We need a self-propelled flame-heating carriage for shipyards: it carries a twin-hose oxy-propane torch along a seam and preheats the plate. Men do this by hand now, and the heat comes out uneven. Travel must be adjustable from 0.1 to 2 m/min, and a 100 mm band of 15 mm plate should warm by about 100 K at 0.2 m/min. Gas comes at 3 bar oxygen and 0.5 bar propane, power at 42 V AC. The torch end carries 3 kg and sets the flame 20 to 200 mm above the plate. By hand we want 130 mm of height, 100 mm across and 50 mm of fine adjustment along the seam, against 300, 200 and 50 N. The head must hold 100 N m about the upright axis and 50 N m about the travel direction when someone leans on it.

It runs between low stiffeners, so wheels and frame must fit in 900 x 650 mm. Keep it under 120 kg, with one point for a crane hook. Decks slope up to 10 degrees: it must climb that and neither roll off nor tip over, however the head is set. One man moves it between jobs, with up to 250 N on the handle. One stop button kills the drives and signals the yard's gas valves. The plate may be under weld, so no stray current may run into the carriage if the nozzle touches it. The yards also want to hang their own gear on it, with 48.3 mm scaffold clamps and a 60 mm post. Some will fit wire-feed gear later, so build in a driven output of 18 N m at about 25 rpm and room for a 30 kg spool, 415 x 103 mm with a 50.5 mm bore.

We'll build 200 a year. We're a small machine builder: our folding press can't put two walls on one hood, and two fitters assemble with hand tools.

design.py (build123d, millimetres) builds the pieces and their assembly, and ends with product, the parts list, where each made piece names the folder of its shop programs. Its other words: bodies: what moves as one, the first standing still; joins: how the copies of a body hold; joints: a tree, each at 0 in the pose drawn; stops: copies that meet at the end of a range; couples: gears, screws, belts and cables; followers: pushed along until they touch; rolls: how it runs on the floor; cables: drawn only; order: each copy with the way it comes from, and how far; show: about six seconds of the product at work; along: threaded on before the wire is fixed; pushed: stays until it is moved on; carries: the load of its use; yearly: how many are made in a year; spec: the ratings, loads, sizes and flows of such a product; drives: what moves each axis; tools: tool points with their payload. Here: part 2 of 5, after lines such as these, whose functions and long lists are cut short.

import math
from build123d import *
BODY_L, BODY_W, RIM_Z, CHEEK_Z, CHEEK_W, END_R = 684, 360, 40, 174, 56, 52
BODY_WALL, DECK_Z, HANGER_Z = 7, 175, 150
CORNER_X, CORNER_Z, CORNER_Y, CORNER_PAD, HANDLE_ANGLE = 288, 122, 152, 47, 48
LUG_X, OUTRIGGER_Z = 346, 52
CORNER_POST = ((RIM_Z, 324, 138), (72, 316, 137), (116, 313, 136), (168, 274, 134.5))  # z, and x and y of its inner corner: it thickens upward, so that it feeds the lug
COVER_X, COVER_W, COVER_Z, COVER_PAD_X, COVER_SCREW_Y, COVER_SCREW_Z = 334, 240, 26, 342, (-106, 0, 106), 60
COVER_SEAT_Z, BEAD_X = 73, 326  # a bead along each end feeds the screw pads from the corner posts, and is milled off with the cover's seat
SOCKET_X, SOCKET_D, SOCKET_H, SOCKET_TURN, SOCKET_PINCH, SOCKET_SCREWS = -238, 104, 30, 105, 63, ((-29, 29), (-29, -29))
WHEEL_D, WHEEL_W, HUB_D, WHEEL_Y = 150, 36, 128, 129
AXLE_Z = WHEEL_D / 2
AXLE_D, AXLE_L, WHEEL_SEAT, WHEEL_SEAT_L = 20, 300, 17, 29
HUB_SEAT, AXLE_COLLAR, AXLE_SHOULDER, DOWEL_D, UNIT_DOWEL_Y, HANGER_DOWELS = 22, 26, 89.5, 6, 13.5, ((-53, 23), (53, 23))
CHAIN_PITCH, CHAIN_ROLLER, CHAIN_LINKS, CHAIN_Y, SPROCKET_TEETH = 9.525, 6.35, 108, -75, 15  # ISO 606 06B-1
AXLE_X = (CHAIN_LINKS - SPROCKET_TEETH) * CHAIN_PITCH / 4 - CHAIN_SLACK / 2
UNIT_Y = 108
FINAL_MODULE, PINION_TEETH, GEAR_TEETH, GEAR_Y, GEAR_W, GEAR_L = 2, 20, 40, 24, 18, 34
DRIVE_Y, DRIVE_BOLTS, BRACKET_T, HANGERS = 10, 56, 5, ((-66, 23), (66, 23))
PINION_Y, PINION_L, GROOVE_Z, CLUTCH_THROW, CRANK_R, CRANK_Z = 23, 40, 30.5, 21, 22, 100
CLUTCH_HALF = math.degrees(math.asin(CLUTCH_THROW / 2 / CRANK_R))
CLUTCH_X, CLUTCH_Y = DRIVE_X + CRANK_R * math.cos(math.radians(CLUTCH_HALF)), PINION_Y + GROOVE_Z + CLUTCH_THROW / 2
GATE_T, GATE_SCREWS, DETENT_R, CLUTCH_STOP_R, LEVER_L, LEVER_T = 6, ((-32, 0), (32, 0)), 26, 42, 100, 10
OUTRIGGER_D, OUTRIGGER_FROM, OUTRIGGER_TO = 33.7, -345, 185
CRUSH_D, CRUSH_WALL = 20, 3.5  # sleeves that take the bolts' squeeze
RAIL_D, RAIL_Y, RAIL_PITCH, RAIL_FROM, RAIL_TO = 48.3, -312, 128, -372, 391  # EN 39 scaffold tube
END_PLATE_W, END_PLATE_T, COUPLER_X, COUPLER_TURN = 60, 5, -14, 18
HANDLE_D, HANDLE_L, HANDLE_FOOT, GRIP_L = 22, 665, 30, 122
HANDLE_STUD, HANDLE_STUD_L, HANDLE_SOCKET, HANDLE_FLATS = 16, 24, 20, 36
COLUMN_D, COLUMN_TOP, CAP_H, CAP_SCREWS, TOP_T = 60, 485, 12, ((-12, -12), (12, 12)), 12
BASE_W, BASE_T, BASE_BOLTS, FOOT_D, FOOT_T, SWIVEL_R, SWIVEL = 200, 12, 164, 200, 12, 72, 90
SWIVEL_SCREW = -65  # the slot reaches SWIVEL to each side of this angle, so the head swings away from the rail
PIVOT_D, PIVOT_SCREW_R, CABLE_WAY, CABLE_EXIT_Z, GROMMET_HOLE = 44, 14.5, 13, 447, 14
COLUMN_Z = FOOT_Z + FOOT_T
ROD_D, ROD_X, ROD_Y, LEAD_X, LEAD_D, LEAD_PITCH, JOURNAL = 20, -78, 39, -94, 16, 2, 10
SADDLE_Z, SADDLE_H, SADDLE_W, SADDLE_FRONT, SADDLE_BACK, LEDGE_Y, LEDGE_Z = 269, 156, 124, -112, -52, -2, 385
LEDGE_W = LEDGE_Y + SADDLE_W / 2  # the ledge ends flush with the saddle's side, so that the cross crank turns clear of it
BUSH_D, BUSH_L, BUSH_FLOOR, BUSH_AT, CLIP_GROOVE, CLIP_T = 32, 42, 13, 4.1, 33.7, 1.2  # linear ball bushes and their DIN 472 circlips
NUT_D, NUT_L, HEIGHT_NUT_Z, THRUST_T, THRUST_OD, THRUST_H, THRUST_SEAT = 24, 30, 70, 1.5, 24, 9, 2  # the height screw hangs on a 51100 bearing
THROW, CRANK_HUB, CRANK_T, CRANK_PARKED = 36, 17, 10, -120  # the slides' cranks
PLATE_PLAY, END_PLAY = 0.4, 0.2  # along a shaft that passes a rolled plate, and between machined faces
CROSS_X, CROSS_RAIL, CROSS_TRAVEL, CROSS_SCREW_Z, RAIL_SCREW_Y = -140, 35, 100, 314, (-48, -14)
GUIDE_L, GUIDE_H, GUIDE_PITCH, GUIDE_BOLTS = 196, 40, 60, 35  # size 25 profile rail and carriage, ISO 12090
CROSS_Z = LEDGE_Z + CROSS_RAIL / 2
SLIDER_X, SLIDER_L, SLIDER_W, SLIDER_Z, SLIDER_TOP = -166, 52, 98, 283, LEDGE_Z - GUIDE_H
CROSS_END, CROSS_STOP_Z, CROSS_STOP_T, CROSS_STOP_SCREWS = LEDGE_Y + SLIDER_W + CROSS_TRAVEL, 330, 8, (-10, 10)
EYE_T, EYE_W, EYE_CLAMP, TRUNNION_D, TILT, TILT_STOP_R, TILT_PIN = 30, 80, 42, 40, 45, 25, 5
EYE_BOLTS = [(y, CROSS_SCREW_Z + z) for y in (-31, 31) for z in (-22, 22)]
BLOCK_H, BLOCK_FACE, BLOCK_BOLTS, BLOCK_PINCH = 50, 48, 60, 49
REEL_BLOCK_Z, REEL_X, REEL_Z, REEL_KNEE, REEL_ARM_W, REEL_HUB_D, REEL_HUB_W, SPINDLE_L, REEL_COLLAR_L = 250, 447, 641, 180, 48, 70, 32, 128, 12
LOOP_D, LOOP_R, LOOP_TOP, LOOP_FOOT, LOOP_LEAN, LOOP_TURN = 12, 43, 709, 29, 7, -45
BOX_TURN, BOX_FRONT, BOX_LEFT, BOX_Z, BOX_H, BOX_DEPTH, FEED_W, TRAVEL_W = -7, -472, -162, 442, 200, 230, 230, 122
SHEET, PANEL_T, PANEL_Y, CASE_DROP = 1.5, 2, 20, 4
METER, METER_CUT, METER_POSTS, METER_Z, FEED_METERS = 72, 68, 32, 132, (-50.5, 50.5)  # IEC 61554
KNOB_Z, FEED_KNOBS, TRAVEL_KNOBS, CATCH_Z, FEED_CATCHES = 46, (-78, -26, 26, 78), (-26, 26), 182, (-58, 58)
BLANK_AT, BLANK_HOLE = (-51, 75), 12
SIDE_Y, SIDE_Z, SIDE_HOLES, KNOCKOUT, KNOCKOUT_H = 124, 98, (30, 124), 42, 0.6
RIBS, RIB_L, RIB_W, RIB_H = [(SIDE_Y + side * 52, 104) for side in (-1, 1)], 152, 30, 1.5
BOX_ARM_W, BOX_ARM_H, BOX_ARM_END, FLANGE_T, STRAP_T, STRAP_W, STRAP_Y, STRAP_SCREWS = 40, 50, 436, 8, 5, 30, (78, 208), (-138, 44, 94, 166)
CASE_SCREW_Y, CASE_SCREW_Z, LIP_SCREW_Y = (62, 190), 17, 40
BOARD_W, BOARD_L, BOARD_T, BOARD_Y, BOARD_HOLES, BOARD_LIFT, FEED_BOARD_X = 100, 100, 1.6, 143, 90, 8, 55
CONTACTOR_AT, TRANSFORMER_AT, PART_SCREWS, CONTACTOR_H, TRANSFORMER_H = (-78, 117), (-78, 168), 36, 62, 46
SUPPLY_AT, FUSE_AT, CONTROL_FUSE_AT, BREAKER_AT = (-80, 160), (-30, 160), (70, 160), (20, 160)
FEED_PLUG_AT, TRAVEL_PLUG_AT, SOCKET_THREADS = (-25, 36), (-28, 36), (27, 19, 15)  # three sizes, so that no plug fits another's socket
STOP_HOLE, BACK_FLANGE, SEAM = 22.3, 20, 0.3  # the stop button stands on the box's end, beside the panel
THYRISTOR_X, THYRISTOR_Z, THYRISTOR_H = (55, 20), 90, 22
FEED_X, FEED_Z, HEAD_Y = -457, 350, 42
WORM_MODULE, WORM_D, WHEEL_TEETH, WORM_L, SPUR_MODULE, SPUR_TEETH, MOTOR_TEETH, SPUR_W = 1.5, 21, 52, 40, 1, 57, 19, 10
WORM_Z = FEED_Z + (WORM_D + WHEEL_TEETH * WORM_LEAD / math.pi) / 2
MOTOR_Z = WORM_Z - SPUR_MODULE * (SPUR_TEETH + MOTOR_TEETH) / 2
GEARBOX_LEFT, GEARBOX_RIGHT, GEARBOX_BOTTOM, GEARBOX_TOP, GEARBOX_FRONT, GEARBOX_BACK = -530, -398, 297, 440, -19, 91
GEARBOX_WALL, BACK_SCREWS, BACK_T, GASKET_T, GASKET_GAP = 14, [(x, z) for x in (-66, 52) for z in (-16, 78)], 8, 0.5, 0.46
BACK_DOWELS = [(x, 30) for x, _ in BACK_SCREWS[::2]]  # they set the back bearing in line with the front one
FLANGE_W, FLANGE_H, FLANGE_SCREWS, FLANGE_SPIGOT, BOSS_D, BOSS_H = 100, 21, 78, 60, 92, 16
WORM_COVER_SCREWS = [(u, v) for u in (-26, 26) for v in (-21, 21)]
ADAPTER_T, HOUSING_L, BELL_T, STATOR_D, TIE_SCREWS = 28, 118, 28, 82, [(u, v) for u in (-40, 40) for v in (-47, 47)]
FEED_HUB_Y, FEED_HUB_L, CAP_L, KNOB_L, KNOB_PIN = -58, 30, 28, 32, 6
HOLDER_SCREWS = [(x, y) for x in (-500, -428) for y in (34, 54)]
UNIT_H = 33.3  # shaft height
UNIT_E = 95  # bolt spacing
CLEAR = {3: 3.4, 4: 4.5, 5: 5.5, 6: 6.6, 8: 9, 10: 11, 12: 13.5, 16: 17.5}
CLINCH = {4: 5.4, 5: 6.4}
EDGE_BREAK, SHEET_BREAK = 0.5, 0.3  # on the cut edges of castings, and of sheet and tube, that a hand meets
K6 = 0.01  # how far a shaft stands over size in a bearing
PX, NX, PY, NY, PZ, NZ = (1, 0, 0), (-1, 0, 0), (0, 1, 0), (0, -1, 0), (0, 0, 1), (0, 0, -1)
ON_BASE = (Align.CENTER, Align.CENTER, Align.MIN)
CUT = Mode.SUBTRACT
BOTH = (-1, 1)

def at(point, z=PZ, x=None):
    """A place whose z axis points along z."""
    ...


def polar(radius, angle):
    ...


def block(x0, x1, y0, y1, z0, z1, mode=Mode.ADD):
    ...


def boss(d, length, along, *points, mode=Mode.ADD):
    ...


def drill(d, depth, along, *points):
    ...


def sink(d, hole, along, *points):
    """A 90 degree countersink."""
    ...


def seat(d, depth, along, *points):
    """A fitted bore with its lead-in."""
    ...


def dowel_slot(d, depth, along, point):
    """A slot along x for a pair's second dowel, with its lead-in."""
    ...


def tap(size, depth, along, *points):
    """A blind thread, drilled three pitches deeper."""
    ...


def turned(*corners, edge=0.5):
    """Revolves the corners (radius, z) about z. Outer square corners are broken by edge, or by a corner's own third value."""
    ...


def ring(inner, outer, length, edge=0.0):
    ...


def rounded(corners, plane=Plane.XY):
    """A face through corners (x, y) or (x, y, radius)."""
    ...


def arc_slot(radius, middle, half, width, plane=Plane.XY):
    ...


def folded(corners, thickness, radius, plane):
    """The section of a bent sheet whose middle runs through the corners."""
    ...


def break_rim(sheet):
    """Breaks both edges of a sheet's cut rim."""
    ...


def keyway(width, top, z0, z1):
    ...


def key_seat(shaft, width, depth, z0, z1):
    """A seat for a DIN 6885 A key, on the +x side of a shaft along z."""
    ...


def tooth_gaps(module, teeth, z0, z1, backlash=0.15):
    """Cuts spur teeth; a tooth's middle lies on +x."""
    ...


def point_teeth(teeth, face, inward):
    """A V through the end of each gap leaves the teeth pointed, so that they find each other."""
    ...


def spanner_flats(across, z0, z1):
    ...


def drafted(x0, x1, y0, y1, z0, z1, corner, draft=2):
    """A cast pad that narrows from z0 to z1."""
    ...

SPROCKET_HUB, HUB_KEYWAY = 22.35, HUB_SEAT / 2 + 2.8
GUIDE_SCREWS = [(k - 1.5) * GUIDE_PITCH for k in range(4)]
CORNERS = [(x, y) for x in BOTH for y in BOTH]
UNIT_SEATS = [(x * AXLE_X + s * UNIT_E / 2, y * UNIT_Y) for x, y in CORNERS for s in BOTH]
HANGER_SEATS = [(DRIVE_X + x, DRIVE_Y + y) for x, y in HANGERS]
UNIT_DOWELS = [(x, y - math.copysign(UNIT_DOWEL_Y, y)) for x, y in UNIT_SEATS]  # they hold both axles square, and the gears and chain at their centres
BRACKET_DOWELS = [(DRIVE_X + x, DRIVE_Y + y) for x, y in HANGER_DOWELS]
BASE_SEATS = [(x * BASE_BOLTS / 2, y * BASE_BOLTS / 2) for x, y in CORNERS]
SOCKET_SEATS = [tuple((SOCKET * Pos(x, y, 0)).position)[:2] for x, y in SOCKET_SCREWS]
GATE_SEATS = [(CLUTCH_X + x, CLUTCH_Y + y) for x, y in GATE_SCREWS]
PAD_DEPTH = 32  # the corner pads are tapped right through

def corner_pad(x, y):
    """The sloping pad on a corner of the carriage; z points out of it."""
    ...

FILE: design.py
def hood(length, width, top, radius, edge, draft=1):
    with BuildPart() as part:
        with BuildSketch(Plane.XY.offset(RIM_Z)):
            Rectangle(length, width)
        extrude(amount=top - RIM_Z, taper=draft)
        fillet(part.edges().filter_by(Axis.Y).group_by(Axis.Z)[-1], radius)
        fillet([e for e in part.edges() if e.center().Z > RIM_Z + 1 and abs(e.center().Y) > width / 4], edge)
    return part.part


def carriage_room():
    with BuildPart() as room:
        add(hood(BODY_L - 6 - 2 * BODY_WALL, BODY_W - 2 * BODY_WALL, CHEEK_Z - 9, END_R - 9, 6, 1.5))
        for x, y in CORNERS:  # posts behind the outrigger lugs and corner pads
            loft([rounded([(x * a, y * b, 5), (x * 350, y * b), (x * 350, y * 190), (x * a, y * 190)], Plane.XY.offset(z)) for z, a, b in CORNER_POST], ruled=True, mode=CUT)
        for x in BOTH:
            bead = [(x * BEAD_X, RIM_Z), (x * 350, RIM_Z), (x * 350, COVER_SEAT_Z), (x * COVER_X, COVER_SEAT_Z), (x * BEAD_X, COVER_SCREW_Z + 9)]
            extrude(rounded(bead, Plane.XZ), CORNER_Y, both=True, mode=CUT)
        for seats, d, z in ((UNIT_SEATS, 26, AXLE_Z + UNIT_H - 2), (HANGER_SEATS, 22, HANGER_Z - 2), ([(CLUTCH_X, CLUTCH_Y)], 32, HANGER_Z - 2),
                            (UNIT_DOWELS, 16, AXLE_Z + UNIT_H - 2), (BRACKET_DOWELS, 15, HANGER_Z - 2), (BASE_SEATS, 24, HANGER_Z), (SOCKET_SEATS, 20, 156), (GATE_SEATS, 16, 158)):
            with Locations(*[(x, y, z) for x, y in seats]):
                Cone(d / 2, d / 2 + (CHEEK_Z - z) / 28, CHEEK_Z - z, align=ON_BASE, mode=CUT)
        for x, y in CORNERS:  # a rib ties each pair of bearing bosses
            add(drafted(x * AXLE_X - UNIT_E / 2, x * AXLE_X + UNIT_E / 2, y * UNIT_Y - 5, y * UNIT_Y + 5, 168, 120, 3), mode=CUT)
    return room.part


def carriage_hull():
    with BuildPart() as casting:
        for y in BOTH:
            with Locations((0, y * (BODY_W - CHEEK_W) / 2, 0)):
                add(hood(BODY_L, CHEEK_W, CHEEK_Z, END_R, 8))
        add(hood(BODY_L - 7, BODY_W - CHEEK_W, CHEEK_Z - 3, END_R - 5, 3))
        with Locations(*[corner_pad(x, y) for x, y in CORNERS]):
            Cone(CHEEK_W / 2, CHEEK_W / 2 + 28, 14, align=ON_BASE, mode=CUT)
        for x0, x1, y0, y1 in ((-106, 106, -106, 106), (SOCKET_X - 48, SOCKET_X + 52, -52, 52), (CLUTCH_X - 46, CLUTCH_X + 46, CLUTCH_Y - 20, CLUTCH_Y + 54)):
            add(drafted(x0, x1, y0, y1, CHEEK_Z - 5, DECK_Z + 2, 12 if x0 > -200 else 48, 10))
        for x, y in CORNERS:
            add(drafted(x * 330, x * (LUG_X + 2.5), y * CORNER_Y - 17, y * CORNER_Y + 17, RIM_Z, OUTRIGGER_Z + 17, 4))
        for x in BOTH:
            for y in COVER_SCREW_Y:
                add(drafted(x * 330, x * (COVER_PAD_X + 2), y - 11, y + 11, RIM_Z, COVER_SCREW_Z + 9, 3, 1))
    return casting.part


def make_carriage_body():
    with BuildPart() as body:
        add(carriage_hull())
        add(carriage_room(), mode=CUT)
        block(-300, 300, -125, 125, DECK_Z, DECK_Z + 5, CUT)
        chamfer(body.edges().group_by(Axis.Z)[-1], EDGE_BREAK)
        drill(34, 5, NZ, *[(x, y, AXLE_Z + UNIT_H) for x, y in UNIT_SEATS + UNIT_DOWELS])
        drill(40, 5, NZ, *[(x, y, HANGER_Z) for x, y in HANGER_SEATS + BRACKET_DOWELS + [(CLUTCH_X, CLUTCH_Y)]])
        drill(DOWEL_D, 10, PZ, *[(x, y, AXLE_Z + UNIT_H) for x, y in UNIT_DOWELS], *[(x, y, HANGER_Z) for x, y in BRACKET_DOWELS])
        for x in BOTH:
            block(x * LUG_X, x * 360, -180, 180, RIM_Z, 72, CUT)
            block(x * COVER_PAD_X, x * 360, -122, 122, RIM_Z, 72, CUT)
            add(drafted(x * (COVER_X - 20), x * COVER_X, -COVER_W / 2 - 9, COVER_W / 2 + 9, RIM_Z, COVER_SEAT_Z, 8, 0), mode=CUT)
            for level in (x * LUG_X, x * COVER_PAD_X):
                chamfer(body.faces().filter_by(Axis.X).filter_by(lambda face: math.isclose(face.center().X, level)).edges(), EDGE_BREAK)
            drill(CLEAR[5], 12, (-x, 0, 0), *[(x * COVER_PAD_X, y, COVER_SCREW_Z) for y in COVER_SCREW_Y])
            drill(12, 28, (-x, 0, 0), *[(x * LUG_X, y * CORNER_Y, OUTRIGGER_Z) for y in BOTH])
        tap(10, 22, PZ, *[(x, y, AXLE_Z + UNIT_H) for x, y in UNIT_SEATS])
        tap(8, 14.5, PZ, *[(x, y, HANGER_Z) for x, y in HANGER_SEATS])
        drill(10, 26, NZ, *[(x, y, DECK_Z) for x, y in BASE_SEATS])
        drill(8, 20, NZ, *[(x, y, DECK_Z) for x, y in SOCKET_SEATS])
        drill(5, 18, NZ, *[(x, y, DECK_Z) for x, y in GATE_SEATS])
        seat(16, 26, NZ, (CLUTCH_X, CLUTCH_Y, DECK_Z))
        drill(66, 12, NZ, (0, 0, DECK_Z))
        for x, y in CORNERS:
            pad = Plane(corner_pad(x, y))
            drill(HANDLE_STUD, PAD_DEPTH, -pad.z_dir, pad.origin)
    return body.part


def make_bottom_cover():
    x, z = COVER_X - SHEET / 2, COVER_Z + SHEET / 2
    with BuildPart() as cover:
        extrude(folded([(-x, COVER_SCREW_Z + 10), (-x, z), (x, z), (x, COVER_SCREW_Z + 10)], SHEET, 2, Plane.XZ), COVER_W / 2, both=True)
        break_rim(cover)
        drill(CLINCH[5], 2 * COVER_X, PX, *[(-COVER_X, y, COVER_SCREW_Z) for y in COVER_SCREW_Y])
    return cover.part


WHEEL_KEY, SPROCKET_KEY, GEAR_KEY = (AXLE_L / 2 - 26, 22), (CHAIN_Y - 1, 22), (GEAR_Y + 3, 28)  # start and length


COLLAR_ENDS = (CHAIN_Y + SPROCKET_HUB, GEAR_Y)  # sprocket and gear lie against the collar


def axle_blank(spare=0.0):
    """spare: what is left on the bearing seats for grinding."""
    end, step, r, seat_r, hub_r = AXLE_L / 2, AXLE_L / 2 - WHEEL_SEAT_L, (AXLE_D + K6) / 2 + spare, WHEEL_SEAT / 2 - 0.01, HUB_SEAT / 2 - 0.01
    half = lambda side, collar: [(0, side * end), (seat_r, side * end), (seat_r, side * step), (r, side * step), (r, side * AXLE_SHOULDER), (hub_r, side * AXLE_SHOULDER, 0.3),
                                 (hub_r, collar), (AXLE_COLLAR / 2, collar)]
    with BuildPart() as blank:
        turned(*half(-1, COLLAR_ENDS[0]), *half(1, COLLAR_ENDS[1])[::-1])
        for side in BOTH:
            tap(8, 17, (0, 0, -side), (0, 0, side * end))
    return blank.part


def make_axle():
    with BuildPart() as axle:
        add(axle_blank())
        for side in BOTH:
            key_seat(WHEEL_SEAT, 5, 3, *sorted((side * WHEEL_KEY[0], side * sum(WHEEL_KEY))))
        for start, length in (SPROCKET_KEY, GEAR_KEY):
            key_seat(HUB_SEAT, 6, 3.5, start, start + length)
    return axle.part


HUB_NOSE = WHEEL_Y - AXLE_L / 2 + WHEEL_SEAT_L


def make_wheel_hub():
    length, rim = WHEEL_SEAT_L - END_PLAY, HUB_NOSE + WHEEL_W  # the washer is clamped on the axle's end, and the key drives
    with BuildPart() as hub:
        turned((WHEEL_SEAT / 2, 0), (13.5, 0), (20, HUB_NOSE), (HUB_D / 2, HUB_NOSE), (HUB_D / 2, rim), (55, rim), (55, length), (WHEEL_SEAT / 2, length))
        keyway(5, 10.8, 0, length)
    return hub.part


def make_tyre():
    with BuildPart() as tyre:  # vulcanised on the hub
        add(ring(HUB_D, WHEEL_D, WHEEL_W - 2))
        fillet(tyre.edges().filter_by(GeomType.CIRCLE).group_by(SortBy.RADIUS)[-1], 3)
    return tyre.part


def make_axle_gear():
    tip = FINAL_MODULE * (GEAR_TEETH + 2) / 2
    with BuildPart() as gear:
        turned((HUB_SEAT / 2, 0), (tip, 0, 1), (tip, GEAR_W, 1), (19, GEAR_W), (19, GEAR_L), (HUB_SEAT / 2, GEAR_L))
        tooth_gaps(FINAL_MODULE, GEAR_TEETH, 0, GEAR_W)
        point_teeth(GEAR_TEETH, GEAR_W, -1)
        keyway(6, HUB_KEYWAY, 0, GEAR_L)
        drill(6, 12, NY, (0, 20, GEAR_L - 8))
    return gear.part


def make_clutch_pinion():
    tip, width = FINAL_MODULE * (PINION_TEETH + 2) / 2, GEAR_W + 2
    with BuildPart() as pinion:
        turned((7.5, 0), (tip, 0, 1), (tip, width, 1), (17, width), (17, GROOVE_Z - 4.15), (13, GROOVE_Z - 4.15), (13, GROOVE_Z + 4.15), (17, GROOVE_Z + 4.15), (17, PINION_L), (7.5, PINION_L))
        tooth_gaps(FINAL_MODULE, PINION_TEETH, 0, width)
        point_teeth(PINION_TEETH, 0, 1)
        keyway(5.1, 9.8, 0, PINION_L)
    return pinion.part


def make_motor_bracket():
    top = HANGER_Z - AXLE_Z
    with BuildPart() as bracket:
        extrude(folded([(BRACKET_T / 2, -38), (BRACKET_T / 2, top - BRACKET_T / 2), (35, top - BRACKET_T / 2)], BRACKET_T, 6, Plane.YZ), 80, both=True)
        for side in BOTH:
            extrude(rounded([(side * 39, -40), (side * 82, -40), (side * 82, 50), (side * 39, 50, 6)], Plane.XZ), 6, both=True, mode=CUT)
        drill(40.2, BRACKET_T, PY, (0, 0, 0))
        drill(CLEAR[8], BRACKET_T, PY, *[(x * DRIVE_BOLTS / 2, 0, z * DRIVE_BOLTS / 2) for x, z in CORNERS])
        drill(CLEAR[8], BRACKET_T, NZ, *[(x, y, top) for x, y in HANGERS])
        seat(DOWEL_D, BRACKET_T, NZ, (*HANGER_DOWELS[0], top))
        dowel_slot(DOWEL_D, BRACKET_T, NZ, (*HANGER_DOWELS[1], top))
    return bracket.part


LEVER_Z = DECK_Z + GATE_T + PLATE_PLAY
PLUNGER_Z = 0.2 - PLATE_PLAY  # it is screwed down to 0.2 above the gate, and locked


def make_clutch_shaft():
    neck, top = HANGER_Z - 0.1 - CRANK_Z, LEVER_Z + LEVER_T + 2 - CRANK_Z
    with BuildPart() as shaft:
        turned((0, 0), (5.95, 0), (5.95, 8), (10.5, 8), (10.5, neck), (7.97, neck), (7.97, top), (0, top))
        drill(4, 20, PY, (0, -10, LEVER_Z + LEVER_T / 2 - CRANK_Z))
    return shaft.part


def make_clutch_crank():
    with BuildPart() as crank:
        with BuildSketch():
            with Locations((CRANK_R / 2, 0)):
                SlotCenterToCenter(CRANK_R, 26)
        extrude(amount=8)
        drill(12.2, 8, PZ, (0, 0, 0))
        drill(8, 8, PZ, (CRANK_R, 0, 0))
    return crank.part


def make_clutch_gate():
    with BuildPart() as gate:
        extrude(rounded([(-44, -18, 8), (44, -18, 8), (44, 53, 14), (-44, 53, 14)]), GATE_T)
        extrude(arc_slot(CLUTCH_STOP_R, 90, CLUTCH_HALF - math.degrees(0.2 / CLUTCH_STOP_R), 6.4), GATE_T, mode=CUT)
        drill(17, GATE_T, PZ, (0, 0, 0))
        drill(CLEAR[5], GATE_T, PZ, *[(x, y, 0) for x, y in GATE_SCREWS])
        sink(11.2, CLEAR[5], NZ, *[(x, y, GATE_T) for x, y in GATE_SCREWS])
        drill(4.1, GATE_T, PZ, *[(*polar(DETENT_R, 90 + side * CLUTCH_HALF), 0) for side in BOTH])
    return gate.part


def make_clutch_lever():
    with BuildPart() as lever:
        extrude(rounded([(-16, -16, 14), (LEVER_L + 11, -10, 9), (LEVER_L + 11, 10, 9), (-16, 16, 14)]), LEVER_T)
        drill(16, LEVER_T, PZ, (0, 0, 0))
        drill(8, LEVER_T, PZ, (DETENT_R, 0, 0), (LEVER_L, 0, 0))
        drill(6, LEVER_T, PZ, (CLUTCH_STOP_R, 0, 0))
        drill(4, 34, PY, (0, -17, LEVER_T / 2))
    return lever.part


def make_post_socket():
    """A slit ring on the deck that takes a second 60 mm post."""
    with BuildPart() as socket:
        with BuildSketch():
            Circle(SOCKET_D / 2)
            with Locations((SOCKET_D / 2, 0)):
                RectangleRounded(44, 38, 4)
        extrude(amount=SOCKET_H)
        fillet([e for e in socket.edges().filter_by(Axis.Z) if abs(e.center().Y) > 18 and e.center().X < SOCKET_D / 2], 9)
        seat(COLUMN_D, SOCKET_H, NZ, (0, 0, SOCKET_H))
        block(0, 90, -1, 1, 0, SOCKET_H, CUT)
        screws = [(x, y, SOCKET_H) for x, y in SOCKET_SCREWS]
        drill(CLEAR[8], SOCKET_H, NZ, *screws)
        drill(14, 9, NZ, *screws)
        drill(CLEAR[10], 19, PY, (SOCKET_PINCH, -19, SOCKET_H / 2))
        drill(10, 19, NY, (SOCKET_PINCH, 19, SOCKET_H / 2))
    return socket.part


def make_outrigger():
    with BuildPart() as tube:
        add(ring(OUTRIGGER_D - 8, OUTRIGGER_D, OUTRIGGER_TO - OUTRIGGER_FROM, SHEET_BREAK))
        drill(CRUSH_D, 40, PX, *[(-20, 0, side * CORNER_Y - OUTRIGGER_FROM) for side in BOTH])
    return tube.part


def make_crush_sleeve():
    return ring(CRUSH_D - 2 * CRUSH_WALL, CRUSH_D, OUTRIGGER_D)


def make_rail_tube():
    with BuildPart() as tube:
        add(ring(RAIL_D - 6.4, RAIL_D, RAIL_TO - RAIL_FROM))
        drill(4, 8, PX, (-RAIL_D / 2 - 1, 0, 40))  # vent
    return tube.part


def make_end_plate():
    with BuildPart() as plate:
        with BuildSketch():
            with Locations((0, RAIL_PITCH)):
                Circle(END_PLATE_W / 2)
            with Locations((0, (RAIL_PITCH - RAIL_D / 2) / 2)):
                Rectangle(END_PLATE_W, RAIL_PITCH + RAIL_D / 2)
        extrude(amount=END_PLATE_T)
    return plate.part


def make_handle_foot():
    r, socket = HANDLE_STUD / 2, HANDLE_D / 2 + 0.1
    with BuildPart() as foot:
        turned((0, -HANDLE_STUD_L), (r, -HANDLE_STUD_L, 1.5), (r, -4, 0), (r - 1.3, -4), (r - 1.3, 0), (20, 0), (20, 9), (15, HANDLE_FOOT), (socket, HANDLE_FOOT),
               (socket, HANDLE_FOOT - HANDLE_SOCKET), (0, HANDLE_FOOT - HANDLE_SOCKET))
        spanner_flats(HANDLE_FLATS, 0, HANDLE_FOOT)
    return foot.part


def make_push_handle():
    return ring(0, HANDLE_D, HANDLE_L + HANDLE_SOCKET)


# ---------------------------------------------------------------- column
PIVOT_SCREWS = [polar(PIVOT_SCREW_R, 45 + 90 * k) for k in range(4)]
RODS = [(ROD_X, side * ROD_Y) for side in BOTH]
PIVOT_UNDER = -PLATE_PLAY - 6


def make_base_plate():
    with BuildPart() as plate:
        with BuildSketch():
            RectangleRounded(BASE_W, BASE_W, 16)
        extrude(amount=BASE_T)
        drill(PIVOT_D + 0.2, BASE_T, PZ, (0, 0, 0))
        drill(CLEAR[10], BASE_T, PZ, *[(x, y, 0) for x, y in BASE_SEATS])
        drill(10, BASE_T, PZ, (*polar(SWIVEL_R, SWIVEL_SCREW), 0))
    return plate.part


def make_pivot_sleeve():
    with BuildPart() as sleeve:
        turned((CABLE_WAY / 2, PIVOT_UNDER), (30, PIVOT_UNDER), (30, -PLATE_PLAY), (PIVOT_D / 2 - 0.05, -PLATE_PLAY), (PIVOT_D / 2 - 0.05, BASE_T), (CABLE_WAY / 2, BASE_T))
        drill(CLEAR[6], 20, PZ, *[(x, y, -7) for x, y in PIVOT_SCREWS])
    return sleeve.part


def make_column_foot():
    with BuildPart() as foot:
        add(ring(CABLE_WAY + 1, FOOT_D, FOOT_T))
        extrude(arc_slot(SWIVEL_R, 0, SWIVEL - math.degrees(0.5 / SWIVEL_R), CLEAR[10]), FOOT_T, mode=CUT)
        drill(6, FOOT_T, PZ, *[(x, y, 0) for x, y in PIVOT_SCREWS])
        drill(CLEAR[8], FOOT_T, PZ, *[(x, y, 0) for x, y in RODS])
        sink(18.2, CLEAR[8], PZ, *[(x, y, 0) for x, y in RODS])
    return foot.part


def make_column_tube():
    with BuildPart() as tube:
        add(ring(COLUMN_D - 8, COLUMN_D, COLUMN_TOP - CAP_H - COLUMN_Z))
        drill(GROMMET_HOLE, 12, NX, (COLUMN_D / 2 + 1, 0, CABLE_EXIT_Z - COLUMN_Z))
    return tube.part


def make_column_cap():
    with BuildPart() as cap:
        turned((0, -6), (COLUMN_D / 2 - 4.2, -6), (COLUMN_D / 2 - 4.2, 0), (COLUMN_D / 2 - 0.5, 0, 2), (COLUMN_D / 2 - 0.5, CAP_H), (0, CAP_H))
        drill(8, 20, NZ, *[(x, y, CAP_H) for x, y in CAP_SCREWS])
    return cap.part


def make_top_plate():
    with BuildPart() as plate:
        extrude(rounded([(SADDLE_FRONT, -SADDLE_W / 2, 14), (54, -28, 16), (54, 28, 16), (SADDLE_FRONT, SADDLE_W / 2, 14)]), TOP_T)
        drill(CLEAR[8], TOP_T, PZ, *[(x, y, 0) for x, y in RODS + list(CAP_SCREWS)])
        drill(JOURNAL, TOP_T, PZ, (LEAD_X, 0, 0))
        drill(THRUST_OD, THRUST_SEAT, NZ, (LEAD_X, 0, TOP_T))
        drill(LOOP_D + 0.2, TOP_T, PZ, *[(*polar(side * LOOP_FOOT, LOOP_TURN), 0) for side in BOTH])
    return plate.part


LOOP_BEND = 40
LOOP_LEG = (LOOP_R * math.cos(math.radians(LOOP_LEAN)) - LOOP_FOOT - LOOP_BEND * (1 - math.cos(math.radians(LOOP_LEAN)))) / math.sin(math.radians(LOOP_LEAN))
LOOP_STEM = LOOP_TOP - LOOP_D / 2 - COLUMN_TOP - 2 - LOOP_R - (LOOP_R + LOOP_BEND) * math.sin(math.radians(LOOP_LEAN)) - LOOP_LEG * math.cos(math.radians(LOOP_LEAN))

def make_lifting_loop():
    with BuildPart() as loop:
        with BuildLine(Plane.XZ):
            last = Line((LOOP_FOOT, 0), (LOOP_FOOT, LOOP_STEM))
            for radius, angle, run in ((LOOP_BEND, -LOOP_LEAN, LOOP_LEG), (LOOP_R, 180 + 2 * LOOP_LEAN, LOOP_LEG), (LOOP_BEND, -LOOP_LEAN, LOOP_STEM)):
                last = JernArc(last @ 1, last % 1, radius, angle)
                last = Line(last @ 1, last @ 1 + last % 1 * run)
        with BuildSketch():
            with Locations((LOOP_FOOT, 0)):
                Circle(LOOP_D / 2)
        sweep()
    return loop.part


def make_guide_rod():
    length = COLUMN_TOP - COLUMN_Z
    with BuildPart() as rod:
        add(ring(0, ROD_D, length))
        tap(8, 16, PZ, (0, 0, 0))
        tap(8, 16, NZ, (0, 0, length))
    return rod.part


def make_saddle():
    """z = 0 is its underside, on the column's axis."""
    front, back, side, ledge, ledge_top = SADDLE_FRONT, SADDLE_BACK, SADDLE_W / 2, CROSS_X - CROSS_RAIL / 2 - 2, LEDGE_Z - SADDLE_Z
    with BuildPart() as saddle:
        extrude(rounded([(back, -side, 8), (back, side, 8), (front, side, 6), (front, -side, 6)]), SADDLE_H)
        extrude(rounded([(front + 8, LEDGE_Y + 12), (front, LEDGE_Y + 12), (front, LEDGE_Y, 8.5), (ledge, LEDGE_Y, 3), (ledge, -side, 3), (front + 8, -side)]), ledge_top)
        drill(ROD_D + 4, SADDLE_H, PZ, *[(x, y, 0) for x, y in RODS])
        seat(BUSH_D, SADDLE_H - BUSH_FLOOR, NZ, *[(x, y, SADDLE_H) for x, y in RODS])
        drill(CLIP_GROOVE, CLIP_T + 0.1, PZ, *[(x, y, SADDLE_H - BUSH_AT) for x, y in RODS])
        drill(LEAD_D + 1, SADDLE_H, PZ, (LEAD_X, 0, 0))
        drill(NUT_D + 1, HEIGHT_NUT_Z, PZ, (LEAD_X, 0, 0))
        drill(NUT_D, HEIGHT_NUT_Z + NUT_L - 10, PZ, (LEAD_X, 0, 0))
        seat(JOURNAL, LEDGE_W, NY, (CROSS_X, LEDGE_Y, CROSS_SCREW_Z - SADDLE_Z))
        tap(10, 20, NZ, *[(CROSS_X, y, ledge_top) for y in RAIL_SCREW_Y])
    return saddle.part


SPACER_D, SPACER_WALL, SPACER_L = 30, 2.5, SADDLE_H - BUSH_FLOOR - BUSH_AT - 2 * BUSH_L - 0.3


def make_bush_spacer():
    """It keeps the two ball bushes of a rod at the ends of their bore."""
    return ring(SPACER_D - 2 * SPACER_WALL, SPACER_D, SPACER_L)


HEIGHT_THREAD, CROSS_THREAD = COLUMN_TOP - COLUMN_Z - HEIGHT_NUT_Z + 4, CROSS_TRAVEL + NUT_L + 4
HEIGHT_STACK, CROSS_STACK = PLATE_PLAY + TOP_T - THRUST_SEAT + THRUST_H, END_PLAY + LEDGE_W + 2 * THRUST_T  # from each screw's shoulder to its crank


def lead_screw(thread, stack):
    """The shoulder is z = 0; the journal rises through its bearing into the crank."""
    r, top = JOURNAL / 2 - 0.02, stack + 16
    with BuildPart() as screw:
        turned((0, -thread), (LEAD_D / 2, -thread, 1.5), (LEAD_D / 2, -9, 0), (6.5, -9), (6.5, -4), (LEAD_D / 2, -4), (LEAD_D / 2, 0), (r, 0), (r, top), (0, top))
        drill(3, 12, PX, (-6, 0, stack + KNOB_PIN))
    return screw.part


def make_height_screw():
    return lead_screw(HEIGHT_THREAD, HEIGHT_STACK)


def make_cross_screw():
    return lead_screw(CROSS_THREAD, CROSS_STACK)


def make_lead_nut():
    with BuildPart() as nut:
        turned((LEAD_D / 2, 0), (NUT_D / 2 + 0.035, 0), (NUT_D / 2 + 0.035, NUT_L - 10), (LEAD_D / 2, NUT_L - 10))
    return nut.part


def make_slide_crank():
    with BuildPart() as crank:
        boss(24, CRANK_HUB + CRANK_T, PZ, (0, 0, 0))
        extrude(rounded([(-12, 0), (12, 0), (7.5, THROW + 8, 7), (-7.5, THROW + 8, 7)], Plane.XY.offset(CRANK_HUB)), CRANK_T)
        seat(JOURNAL, CRANK_HUB + CRANK_T, PZ, (0, 0, 0))
        drill(6, CRANK_T, PZ, (0, THROW, CRANK_HUB))
        drill(3, 26, PX, (-13, 0, KNOB_PIN))
    return crank.part


GUIDE_Y = (LEDGE_Y + CROSS_END) / 2


def make_cross_rail():
    """The profile rail hangs under it."""
    with BuildPart() as rail:
        block(-CROSS_RAIL / 2, CROSS_RAIL / 2, LEDGE_Y - LEDGE_W, CROSS_END, 0, CROSS_RAIL)
        drill(CLEAR[10], CROSS_RAIL, NZ, *[(0, y, CROSS_RAIL) for y in RAIL_SCREW_Y])
        tap(6, 14, PZ, *[(0, GUIDE_Y + y, 0) for y in GUIDE_SCREWS])
        tap(6, 14, NY, *[(x, CROSS_END, CROSS_RAIL / 2) for x in CROSS_STOP_SCREWS])
    return rail.part


def make_cross_stop():
    """z = 0 lies on the rail's end, on its middle; y is down."""
    half, below = CROSS_RAIL / 2, CROSS_Z - CROSS_STOP_Z
    with BuildPart() as stop:
        extrude(rounded([(-half, -half, 3), (half, -half, 3), (half, below, 3), (-half, below, 3)]), CROSS_STOP_T)
        drill(CLEAR[6], CROSS_STOP_T, PZ, *[(x, 0, 0) for x in CROSS_STOP_SCREWS])
        sink(13.5, CLEAR[6], NZ, *[(x, 0, CROSS_STOP_T) for x in CROSS_STOP_SCREWS])
    return stop.part


CARRIAGE_SCREWS = [(CROSS_X - SLIDER_X + x * GUIDE_BOLTS / 2, y * GUIDE_BOLTS / 2, SLIDER_Z - CROSS_SCREW_Z) for x, y in CORNERS]


def make_cross_slider():
    """It hangs under the guide's carriage. The tilt eye lies on x = 0, and the cross screw runs along y at z = 0."""
    near, far, screw, height = LEDGE_Y - HEAD_Y, LEDGE_Y - HEAD_Y + SLIDER_W, CROSS_X - SLIDER_X, SLIDER_TOP - SLIDER_Z
    eye_bolts = [(SLIDER_L, y, z - CROSS_SCREW_Z) for y, z in EYE_BOLTS]
    with BuildPart() as slider:
        extrude(rounded([(0, near), (SLIDER_L, near, 7), (SLIDER_L, far, 7), (0, far)], Plane.XY.offset(SLIDER_Z - CROSS_SCREW_Z)), height)
        drill(LEAD_D + 1, SLIDER_W, PY, (screw, near, 0))
        seat(NUT_D, NUT_L, PY, (screw, near, 0))
        drill(CLEAR[8], SLIDER_L, NX, *eye_bolts)
        drill(14, 9, NX, *eye_bolts)
        drill(CLEAR[6], height, PZ, *CARRIAGE_SCREWS)
        drill(10.5, 9, PZ, *CARRIAGE_SCREWS)
    return slider.part


EYE_TOP = 34


def make_tilt_eye():
    """The trunnion lies along z; y is up, and the slit opens toward -x."""
    bottom, side = SLIDER_Z - MOTOR_Z, EYE_W / 2
    with BuildPart() as eye:
        extrude(rounded([(-EYE_CLAMP - 13, -40, 4), (-side, -40, 7), (-side, bottom, 5), (side, bottom, 5), (side, EYE_TOP, 14), (-EYE_CLAMP - 13, EYE_TOP, 4)]), EYE_T)
        seat(TRUNNION_D, EYE_T, NZ, (0, 0, EYE_T))
        block(-60, 0, -1, 1, 0, EYE_T, CUT)
        extrude(arc_slot(TILT_STOP_R, 0, TILT - math.degrees(0.25 / TILT_STOP_R), TILT_PIN + 0.5, Plane.XY.offset(EYE_T)), -6, mode=CUT)
        tap(8, 16, PZ, *[(-y, z - MOTOR_Z, 0) for y, z in EYE_BOLTS])
        drill(CLEAR[10], EYE_TOP, NY, (-EYE_CLAMP, EYE_TOP, EYE_T / 2))
        tap(10, 26, NY, (-EYE_CLAMP, 0, EYE_T / 2))
        drill(8, side - 16, NX, (side, 0, EYE_T / 2))
    return eye.part


def make_clamp_block():
    with BuildPart() as clamp:
        extrude(rounded([(-40, -42, 14), (BLOCK_FACE, -42, 3), (BLOCK_FACE, 42, 3), (22, 42, 8.5), (22, 60, 4), (-40, 60, 4)]), BLOCK_H)
        seat(COLUMN_D, BLOCK_H, PZ, (0, 0, 0))
        block(-1, 1, 0, 61, 0, BLOCK_H, CUT)
        drill(CLEAR[10], 40, PX, (-40, BLOCK_PINCH, BLOCK_H / 2))
        drill(10, 32, PX, (0, BLOCK_PINCH, BLOCK_H / 2))
        tap(10, 20, NX, *[(BLOCK_FACE, side * BLOCK_BOLTS / 2, BLOCK_H / 2) for side in BOTH])
    return clamp.part


REEL_FOOT_Z = REEL_BLOCK_Z + BLOCK_H / 2
REEL_SLOPE = math.degrees(math.atan2(REEL_Z - REEL_FOOT_Z, REEL_X - REEL_KNEE))
REEL_FOOT_T = 14
TOOLING_HOLES = [(110, 0), tuple(Vector(REEL_KNEE, 0) + polar(190, REEL_SLOPE))[:2]]  # they hold the casting on the mill's table


def reel_arm_outline(half, start, short):
    """A band along the arm's cranked line, in its own plane."""
    knee, (nx, ny) = half * math.tan(math.radians(REEL_SLOPE / 2)), polar(half, REEL_SLOPE + 90)
    x, y = tuple(Vector(REEL_X, REEL_Z - REEL_FOOT_Z) - polar(short, REEL_SLOPE))[:2]
    return [(start, -half), (REEL_KNEE + knee, -half), (x - nx, y - ny), (x + nx, y + ny), (REEL_KNEE - knee, half), (start, half)]


def reel_arm_casting():
    """It lies in the x y plane, which is the parting; y = 0 is the middle of its foot."""
    with BuildPart() as casting:
        extrude(rounded(reel_arm_outline(REEL_ARM_W / 2, BLOCK_FACE + 6, 0)), 12, dir=PZ, taper=5)
        extrude(rounded(reel_arm_outline(REEL_ARM_W / 2 - 8, BLOCK_FACE + 26, 44), Plane.XY.offset(12)), 7.5, dir=NZ, taper=20, mode=CUT)
        with Locations((REEL_X, REEL_Z - REEL_FOOT_Z)):
            Cone(REEL_HUB_D / 2, REEL_HUB_D / 2 - 1.5, REEL_HUB_W / 2 + 2, align=ON_BASE)
        add(drafted(BLOCK_FACE - 3.5, BLOCK_FACE + REEL_FOOT_T + 3.5, -26, 26, 0, 42, 4))
        mirror(about=Plane.XY)
    return casting.part


def make_reel_arm():
    hub = (REEL_X, REEL_Z - REEL_FOOT_Z)
    with BuildPart() as arm:
        add(reel_arm_casting())
        block(BLOCK_FACE - 5, BLOCK_FACE, -30, 30, -45, 45, CUT)
        for side in BOTH:
            block(BLOCK_FACE + REEL_FOOT_T, BLOCK_FACE + 20, -30, 30, side * 16, side * 45, CUT)
            drill(REEL_HUB_D + 4, 5, (0, 0, side), (*hub, side * REEL_HUB_W / 2))
            drill(CLEAR[10], REEL_FOOT_T, PX, (BLOCK_FACE, 0, side * BLOCK_BOLTS / 2))
        for face in arm.faces().filter_by(Axis.Z).sort_by(Axis.X)[-2:]:  # the hub's rims are broken
            axis, rim = Axis(face.center(), face.normal_at()), face.edge().radius
            section = Plane(axis.position, x_dir=PX, z_dir=Vector(PX).cross(axis.direction))
            revolve(rounded([(rim - EDGE_BREAK, 0), (rim + EDGE_BREAK, -2 * EDGE_BREAK), (rim + EDGE_BREAK, 0)], section), axis, mode=CUT)
        seat(20, REEL_HUB_W, NZ, (*hub, REEL_HUB_W / 2))
        drill(CLEAR[6], 12, PZ, *[(x, y, -6) for x, y in TOOLING_HOLES])
    return arm.part


SPINDLE_END, REEL_SLEEVE_L, REEL_CAP_T = SPINDLE_L + 0.5, SPINDLE_L - REEL_COLLAR_L, 6.5


def make_reel_spindle():
    with BuildPart() as spindle:
        back = 1 - REEL_HUB_W
        turned((0, back), (9.98, back), (9.98, 0), (14.9, 0), (14.9, SPINDLE_END), (0, SPINDLE_END))
        tap(10, 20, PZ, (0, 0, back))
        tap(12, 20, NZ, (0, 0, SPINDLE_END))
    return spindle.part


def make_reel_sleeve():
    return ring(30, 50, REEL_SLEEVE_L, 0.5)  # takes the 50.5 bore of an EN ISO 544 spool


def make_reel_collar():
    """It keeps the spool on, and comes off with the cap."""
    with BuildPart() as collar:
        turned((15, 0), (25, 0), (28, 3), (28, REEL_COLLAR_L, 1.5), (15, REEL_COLLAR_L))
    return collar.part


def make_reel_cap():
    with BuildPart() as cap:
        turned((0, -16), (6, -16, 1.3), (6, -3.5, 0), (4.7, -3.5), (4.7, 0), (21, 0), (21, REEL_CAP_T, 2), (0, REEL_CAP_T))
        block(-1.5, 1.5, -22, 22, REEL_CAP_T - 2, REEL_CAP_T, CUT)
    return cap.part


# ---------------------------------------------------------------- control box
ARM_START = BLOCK_FACE + FLANGE_T
BOX_ARM_Z = BOX_Z - STRAP_T - BOX_ARM_H / 2


def make_box_arm():
    with BuildPart() as arm:
        with BuildSketch():
            RectangleRounded(BOX_ARM_W, BOX_ARM_H, 3)
            RectangleRounded(BOX_ARM_W - 4, BOX_ARM_H - 4, 1, mode=CUT)
        extrude(amount=BOX_ARM_END - ARM_START)
        chamfer(arm.edges().group_by(Axis.Z)[-1], SHEET_BREAK)
        drill(10, BOX_ARM_H, PY, (0, -BOX_ARM_H / 2, BOX_ARM_END - ARM_START - 18))
    return arm.part


def make_box_flange():
    with BuildPart() as flange:
        with BuildSketch():
            RectangleRounded(88, BOX_ARM_H + 12, 8)
        extrude(amount=FLANGE_T)
        drill(CLEAR[10], FLANGE_T, PZ, *[(side * BLOCK_BOLTS / 2, 0, 0) for side in BOTH])
    return flange.part


def make_box_strap():
    with BuildPart() as strap:
        x0, x1, y = STRAP_SCREWS[0] - 14, STRAP_SCREWS[-1] + 14, STRAP_W / 2
        extrude(rounded([(x0, -y, 5), (x1, -y, 5), (x1, y, 5), (x0, y, 5)]), STRAP_T)
        chamfer(strap.faces().filter_by(Axis.Z).edges(), SHEET_BREAK)
        drill(CLEAR[5] + 0.5, STRAP_T, PZ, *[(x, 0, 0) for x in STRAP_SCREWS])
    return strap.part


FEED_MID, TRAVEL_MID = BOX_LEFT + FEED_W / 2, BOX_LEFT + FEED_W + SHEET + TRAVEL_W / 2
SIDE_SEATS = [(SIDE_Y + y * SIDE_HOLES[0] / 2, SIDE_Z + z * SIDE_HOLES[1] / 2) for y, z in CORNERS]
JOINT_SEATS, JOINT_LIP, WIRE_GAP, BACK_LIP = SIDE_SEATS[1::2], 150, (63, 93, 24), 13  # the wires pass a notch in the partition, over the front strap
BACK_Y, FLOOR_FROM, SIDE_FLANGE = BOX_DEPTH - 1, PANEL_Y + PANEL_T + SHEET + 2, (48, 204)


def case(width, outer, joint_hole, stop_hole=None):
    """A module's hood; outer is the side that faces away from the other module."""
    x, top = outer * (width - SHEET) / 2, BOX_H - SHEET / 2
    face = outer * width / 2
    with BuildPart() as hood_:
        extrude(folded([(-x, JOINT_LIP), (-x, top), (x, top), (x, -CASE_DROP)], SHEET, 2.5, Plane.XZ), BOX_DEPTH, dir=PY)
        break_rim(hood_)
        for y, z in RIBS:  # two stiffening ribs, pressed inward
            for lift, mode in ((SHEET, Mode.ADD), (0, CUT)):
                with BuildSketch(Plane((face - outer * lift, y, z), x_dir=PZ, z_dir=(-outer, 0, 0))):
                    RectangleRounded(RIB_L + 2 * RIB_H, RIB_W + 2 * RIB_H, 4 + RIB_H)
                extrude(amount=RIB_H, taper=45, mode=mode)
        if stop_hole:
            drill(stop_hole, SHEET, (-outer, 0, 0), (face, SIDE_Y, SIDE_Z))
        else:
            drill(KNOCKOUT, KNOCKOUT_H, (-outer, 0, 0), (face, SIDE_Y, SIDE_Z))
            boss(KNOCKOUT, KNOCKOUT_H, (-outer, 0, 0), (face - outer * SHEET, SIDE_Y, SIDE_Z))
        drill(CLEAR[5], SHEET, (-outer, 0, 0), *[(face, y, z) for y, z in SIDE_SEATS])
        drill(CLEAR[4], SHEET, (-outer, 0, 0), *[(face, y, CASE_SCREW_Z) for y in CASE_SCREW_Y])
        drill(joint_hole, SHEET, (outer, 0, 0), *[(-face, y, z) for y, z in JOINT_SEATS])
    return hood_.part


def make_feed_case():
    return case(FEED_W, -1, CLEAR[5])


def make_travel_case():
    return case(TRAVEL_W, 1, CLINCH[5], STOP_HOLE)


def make_partition():
    """One wall between the modules, as the brake can't fold two on a hood"""
    (y0, y1, z), nose = WIRE_GAP, FLOOR_FROM - 1
    with BuildPart() as wall:
        extrude(rounded([(0, -CASE_DROP), (nose, -CASE_DROP), (nose, SHEET), (y0, SHEET), (y0, z, 4), (y1, z, 4), (y1, SHEET), (BOX_DEPTH, SHEET), (BOX_DEPTH, BOX_H - 1), (0, BOX_H - 1)],
                        Plane.YZ), SHEET, dir=PX)
        break_rim(wall)
        drill(CLEAR[5], SHEET, PX, *[(0, y, z) for y, z in JOINT_SEATS])
    return wall.part


def lip_screws(width):
    return [side * (width / 2 - 25) for side in BOTH]


def strap_seats(middle, width):
    return [(x - middle, y) for x in STRAP_SCREWS if abs(x - middle) < width / 2 for y in STRAP_Y]


def board_seats(x):
    return [(x + u * BOARD_HOLES / 2, BOARD_Y + v * BOARD_HOLES / 2) for u, v in CORNERS]


PART_SEATS = [(x, y + side * PART_SCREWS / 2) for x, y in (CONTACTOR_AT, TRANSFORMER_AT) for side in BOTH]


def chassis(width, outer, middle, catches, board_x, floor_holes=()):
    front, half, t, floor_to = PANEL_Y + PANEL_T, width / 2 - SHEET, SHEET / 2, BACK_Y - 2 * SHEET - 3
    with BuildPart() as tray:
        extrude(folded([(front + t, BOX_H - 5), (front + t, t), (BACK_Y - SHEET - t, t), (BACK_Y - SHEET - t, BACK_LIP)], SHEET, 2, Plane.YZ), half - 4.5, both=True)
        extrude(folded([(outer * (half - 10), t), (outer * (half - t), t), (outer * (half - t), CASE_SCREW_Z + 9)], SHEET, 2, Plane.XZ.offset(-SIDE_FLANGE[0])),
                SIDE_FLANGE[1] - SIDE_FLANGE[0], dir=PY)
        block(0, -outer * (width + SHEET - SEAM) / 2, FLOOR_FROM + 1, floor_to, 0, SHEET)  # the floors meet under the partition, and reach out to the hood
        for y0, y1 in ((FLOOR_FROM + 1, SIDE_FLANGE[0] - SHEET), (SIDE_FLANGE[1] + SHEET, floor_to)):
            block(0, outer * (half - SEAM), y0, y1, 0, SHEET)
        extrude(rounded([(x * (width / 2 - 15.5), z, 4) for x, z in ((-1, 22), (1, 22), (1, 171), (-1, 171))], Plane.XZ.offset(-front)), SHEET, dir=PY, mode=CUT)
        drill(CLINCH[4], SHEET, PY, *[(x, front, CATCH_Z) for x in catches])
        drill(CLINCH[4], SHEET, (-outer, 0, 0), *[(outer * half, y, CASE_SCREW_Z) for y in CASE_SCREW_Y])
        drill(CLINCH[4], SHEET, PZ, *[(x, LIP_SCREW_Y, 0) for x in lip_screws(width)])
        drill(CLINCH[5], SHEET, PZ, *[(x, y, 0) for x, y in strap_seats(middle, width)])
        drill(4.2, SHEET, PZ, *[(x, y, 0) for x, y in board_seats(board_x)])
        for x, y in floor_holes:
            drill(CLEAR[4], SHEET, PZ, (x, y, 0))
    return tray.part


def make_feed_chassis():
    return chassis(FEED_W, -1, FEED_MID, FEED_CATCHES, FEED_BOARD_X, PART_SEATS)


def make_travel_chassis():
    return chassis(TRAVEL_W, 1, TRAVEL_MID, (0,), 0)


def back_plate(width, thyristor_x, *holes):
    """Its flanges close the seams to the hood and stiffen it. It is welded to the lip and the floor of its chassis, and cools the bridge module."""
    x, y, z, edge = width / 2 - SHEET - SEAM - SHEET / 2, BACK_Y - SHEET / 2, BOX_H - SHEET - SEAM - SHEET / 2, BACK_Y - BACK_FLANGE
    bend = 2 + SHEET / 2
    with BuildPart() as plate:
        extrude(folded([(y, 0), (y, z), (edge, z)], SHEET, 2, Plane.YZ), x - bend - 0.5, both=True)
        extrude(folded([(-x, edge), (-x, y), (x, y), (x, edge)], SHEET, 2, Plane.XY.offset(SHEET)), z - bend - 0.5 - SHEET, dir=PZ)
        for d, u, v in holes:
            drill(d, SHEET, NY, (u, BACK_Y, v))
        drill(CLEAR[4], SHEET, NY, *[(thyristor_x, BACK_Y, THYRISTOR_Z + side * PART_SCREWS / 2) for side in BOTH])
    return plate.part


def make_feed_back_plate():
    return back_plate(FEED_W, THYRISTOR_X[0], (SOCKET_THREADS[0] + 0.3, *SUPPLY_AT), (SOCKET_THREADS[1] + 0.3, *FEED_PLUG_AT), (12.3, *FUSE_AT), (12.3, *CONTROL_FUSE_AT),
                      (10.3, *BREAKER_AT))


def make_travel_back_plate():
    return back_plate(TRAVEL_W, THYRISTOR_X[1], (SOCKET_THREADS[2] + 0.3, *TRAVEL_PLUG_AT), (12.3, *FUSE_AT), (10.3, *BREAKER_AT))


TICK_FROM, TICK_TO = 20.5, 24


def ticks(knobs):
    """(x, angle) of each engraved tick: a scale round the speed knob, three positions round each switch."""
    return [(knobs[0], 225 - 27 * k) for k in range(11)] + [(x, a) for x in knobs[1:] for a in (45, 90, 135)]


def tick_lines(knobs):
    return [[(x + polar(r, a)[0], PANEL_Y, KNOB_Z + polar(r, a)[1]) for r in (TICK_FROM, TICK_TO)] for x, a in ticks(knobs)]


def panel(width, meters, knobs, catches, blanks=()):
    t = PANEL_T / 2
    with BuildPart() as plate:
        extrude(folded([(PANEL_Y + t, BOX_H - 2.8), (PANEL_Y + t, -t), (LIP_SCREW_Y + 9, -t)], PANEL_T, 2, Plane.YZ), width / 2 - 2, both=True)
        for x in meters:
            block(x - METER_CUT / 2, x + METER_CUT / 2, PANEL_Y, PANEL_Y + PANEL_T, METER_Z - METER_CUT / 2, METER_Z + METER_CUT / 2, CUT)
        drill(10.3, PANEL_T, PY, *[(x, PANEL_Y, KNOB_Z) for x in knobs])
        for x, z in blanks:
            drill(BLANK_HOLE, PANEL_T, PY, (x, PANEL_Y, z))
        drill(CLEAR[4], PANEL_T, PY, *[(x, PANEL_Y, CATCH_Z) for x in catches])
        drill(CLEAR[4], PANEL_T, NZ, *[(x, LIP_SCREW_Y, 0) for x in lip_screws(width)])
        with Locations(*[at((x, PANEL_Y, KNOB_Z), NY) * Rot(0, 0, a) * Pos((TICK_FROM + TICK_TO) / 2, 0, 0) for x, a in ticks(knobs)]):
            Box(TICK_TO - TICK_FROM, 0.3, 0.6, mode=CUT)
    return plate.part


def make_feed_panel():
    return panel(FEED_W, FEED_METERS, FEED_KNOBS, FEED_CATCHES, [BLANK_AT])


def make_travel_panel():
    return panel(TRAVEL_W, (0,), TRAVEL_KNOBS, (0,))


def make_ring_nut():
    with BuildPart() as nut:
        turned((5, 0, 0), (18.5, 0, 0), (18.5, 6, 1), (14.6, 6), (14.6, 4), (5, 4), edge=0.4)
    return nut.part


def make_regulator_board():
    with BuildPart() as board:
        Box(BOARD_W, BOARD_L, BOARD_T, align=ON_BASE)
        drill(3.2, BOARD_T, PZ, *[(x * BOARD_HOLES / 2, y * BOARD_HOLES / 2, 0) for x, y in CORNERS])
    return board.part


# ---------------------------------------------------------------- feed unit
# The gearbox and its covers lie about the feed shaft: x as in the product, y up, z out of the front face.
GB_LEFT, GB_RIGHT, GB_BOTTOM, GB_TOP = GEARBOX_LEFT - FEED_X, GEARBOX_RIGHT - FEED_X, GEARBOX_BOTTOM - FEED_Z, GEARBOX_TOP - FEED_Z
GB_DEPTH, GB_MID, WORM_UP, MOTOR_UP = GEARBOX_BACK - GEARBOX_FRONT, GEARBOX_FRONT - HEAD_Y, WORM_Z - FEED_Z, MOTOR_Z - FEED_Z
FLANGE_SEATS = [(x * FLANGE_SCREWS / 2, y * FLANGE_SCREWS / 2) for x, y in CORNERS]
WORM_SPAN = GB_RIGHT - GB_LEFT - 3  # from the left face to the lip behind the right bearing


GB_PARTING = -GB_DEPTH - 2


def gearbox_room():
    return drafted(GB_LEFT + GEARBOX_WALL, GB_RIGHT - GEARBOX_WALL, GB_BOTTOM + 7, GB_TOP - 9, GB_PARTING, -21, 7, 1.5)


def gearbox_hull():
    with BuildPart() as casting:
        add(drafted(GB_LEFT - 4, GB_RIGHT + 4, GB_BOTTOM - 1, GB_TOP + 4, GB_PARTING, -4, 5, 1))
        add(drafted(-FLANGE_W / 2 - 1, FLANGE_W / 2 + 1, -FLANGE_W / 2 + 1, FLANGE_W / 2 + 1, -5, 2, 10, 5))
        for x in (-30, 34):  # ribs
            add(drafted(x - 7, x + 7, 44, GB_TOP + 1, -5, -0.8, 5, 20))
        for y in (-35, 31):
            add(drafted(GB_LEFT - 1, -44, y - 6, y + 6, -5, -0.8, 5, 20))
    return casting.part


def make_gearbox():
    with BuildPart() as box:
        add(gearbox_hull())
        add(gearbox_room(), mode=CUT)
        block(GB_LEFT, GB_RIGHT, GB_BOTTOM - 5, GB_TOP, -GB_DEPTH, 0, Mode.INTERSECT)
        seat(FLANGE_SPIGOT, 22, NZ, (0, 0, 0))
        tap(6, 13, NZ, *[(x, y, 0) for x, y in FLANGE_SEATS])
        tap(6, 13, PZ, *[(x, y, -GB_DEPTH) for x, y in BACK_SCREWS])
        seat(28, WORM_SPAN + END_PLAY, PX, (GB_LEFT, WORM_UP, GB_MID))
        drill(22, 4, NX, (GB_RIGHT, WORM_UP, GB_MID))
        drill(5, 18, PX, *[(GB_LEFT, WORM_UP + v, GB_MID + u) for u, v in WORM_COVER_SCREWS])
        drill(6, 19, NX, *[(GB_RIGHT, MOTOR_UP + v, GB_MID + u) for u, v in TIE_SCREWS])
        drill(6, 12, NY, *[(x - FEED_X, GB_TOP, GEARBOX_FRONT - y) for x, y in HOLDER_SCREWS])
        seat(5, 7, NX, *[(GB_RIGHT, MOTOR_UP + v, GB_MID + u) for u, v in DOWELS])
        seat(5, 7, PZ, *[(x, y, -GB_DEPTH) for x, y in BACK_DOWELS])
    return box.part


DOWELS, DOWEL_DEPTH = [(-38, -14), (38, -14)], 8  # they set the spur pair's centres


def back_outline():
    return rounded([(GB_LEFT, GB_BOTTOM, 5), (GB_RIGHT, GB_BOTTOM, 5), (GB_RIGHT, GB_TOP, 5), (GB_LEFT, GB_TOP, 5)])


def make_back_gasket():
    with BuildPart() as gasket:
        extrude(back_outline(), GASKET_T)
        add(drafted(GB_LEFT + GEARBOX_WALL, GB_RIGHT - GEARBOX_WALL, GB_BOTTOM + 7, GB_TOP - 9, 0, GASKET_T, 7, 0), mode=CUT)
        drill(CLEAR[6], GASKET_T, PZ, *[(x, y, 0) for x, y in BACK_SCREWS])
        drill(5.5, GASKET_T, PZ, *[(x, y, 0) for x, y in BACK_DOWELS])
    return gasket.part


BACK_BOSS = 14


def make_back_cover():
    with BuildPart() as cover:
        extrude(back_outline(), -BACK_T)
        boss(56, BACK_BOSS, PZ, (0, 0, 0))
        seat(42, 12.3, NZ, (0, 0, BACK_BOSS))  # leaves the feed shaft 0.3 of end float
        drill(34, 15.5, NZ, (0, 0, BACK_BOSS))
        drill(CLEAR[6], BACK_T, NZ, *[(x, y, 0) for x, y in BACK_SCREWS])
        seat(5, BACK_T, NZ, (*BACK_DOWELS[1], 0))
        dowel_slot(5, BACK_T, NZ, (*BACK_DOWELS[0], 0))
    return cover.part


def make_bearing_flange():
    top = FLANGE_H + BOSS_H
    with BuildPart() as flange:
        turned((21, -8), (FLANGE_SPIGOT / 2 - 0.01, -8), (FLANGE_SPIGOT / 2 - 0.01, 0), (66, 0), (66, FLANGE_H), (BOSS_D / 2, FLANGE_H), (BOSS_D / 2 - 3, top),
               (17.5, top), (17.5, top - 8), (15, top - 8), (15, 10), (21, 10))
        add(drafted(-FLANGE_W / 2, FLANGE_W / 2, -FLANGE_W / 2, FLANGE_W / 2, -10, top + 1, 13, 0), mode=Mode.INTERSECT)
        drill(CLEAR[6], FLANGE_H, NZ, *[(x, y, FLANGE_H) for x, y in FLANGE_SEATS])
        drill(11, 7, NZ, *[(x, y, FLANGE_H) for x, y in FLANGE_SEATS])
    return flange.part


def make_worm_cover():
    """z = 0 lies on the gearbox, on the worm's axis; y is up."""
    with BuildPart() as cover:
        for inset, height in ((0, 5), (5, 9), (10, 13)):
            add(drafted(-48 + inset, 48 - inset, -74 + inset, 39 - inset, 0, height, 10 - inset / 2, 0))
        drill(22, 1.5, PZ, (0, 0, 0))
        drill(CLEAR[5], 13, PZ, *[(u, v, 0) for u, v in WORM_COVER_SCREWS])
        drill(9.5, 5.5, NZ, *[(u, v, 13) for u, v in WORM_COVER_SCREWS])
    return cover.part


WORM_ROOT, WORM_TIP, WORM_GAP = WORM_D / 2 - 1.25 * WORM_MODULE, WORM_D / 2 + WORM_MODULE, 1.2  # the gap's width at the root
WORM_AT = -GB_LEFT
SPUR_AT = WORM_SPAN + 5


WORM_JOURNAL, SPUR_SEAT, PINION_BORE = 12 + K6, 10.04, 9.96
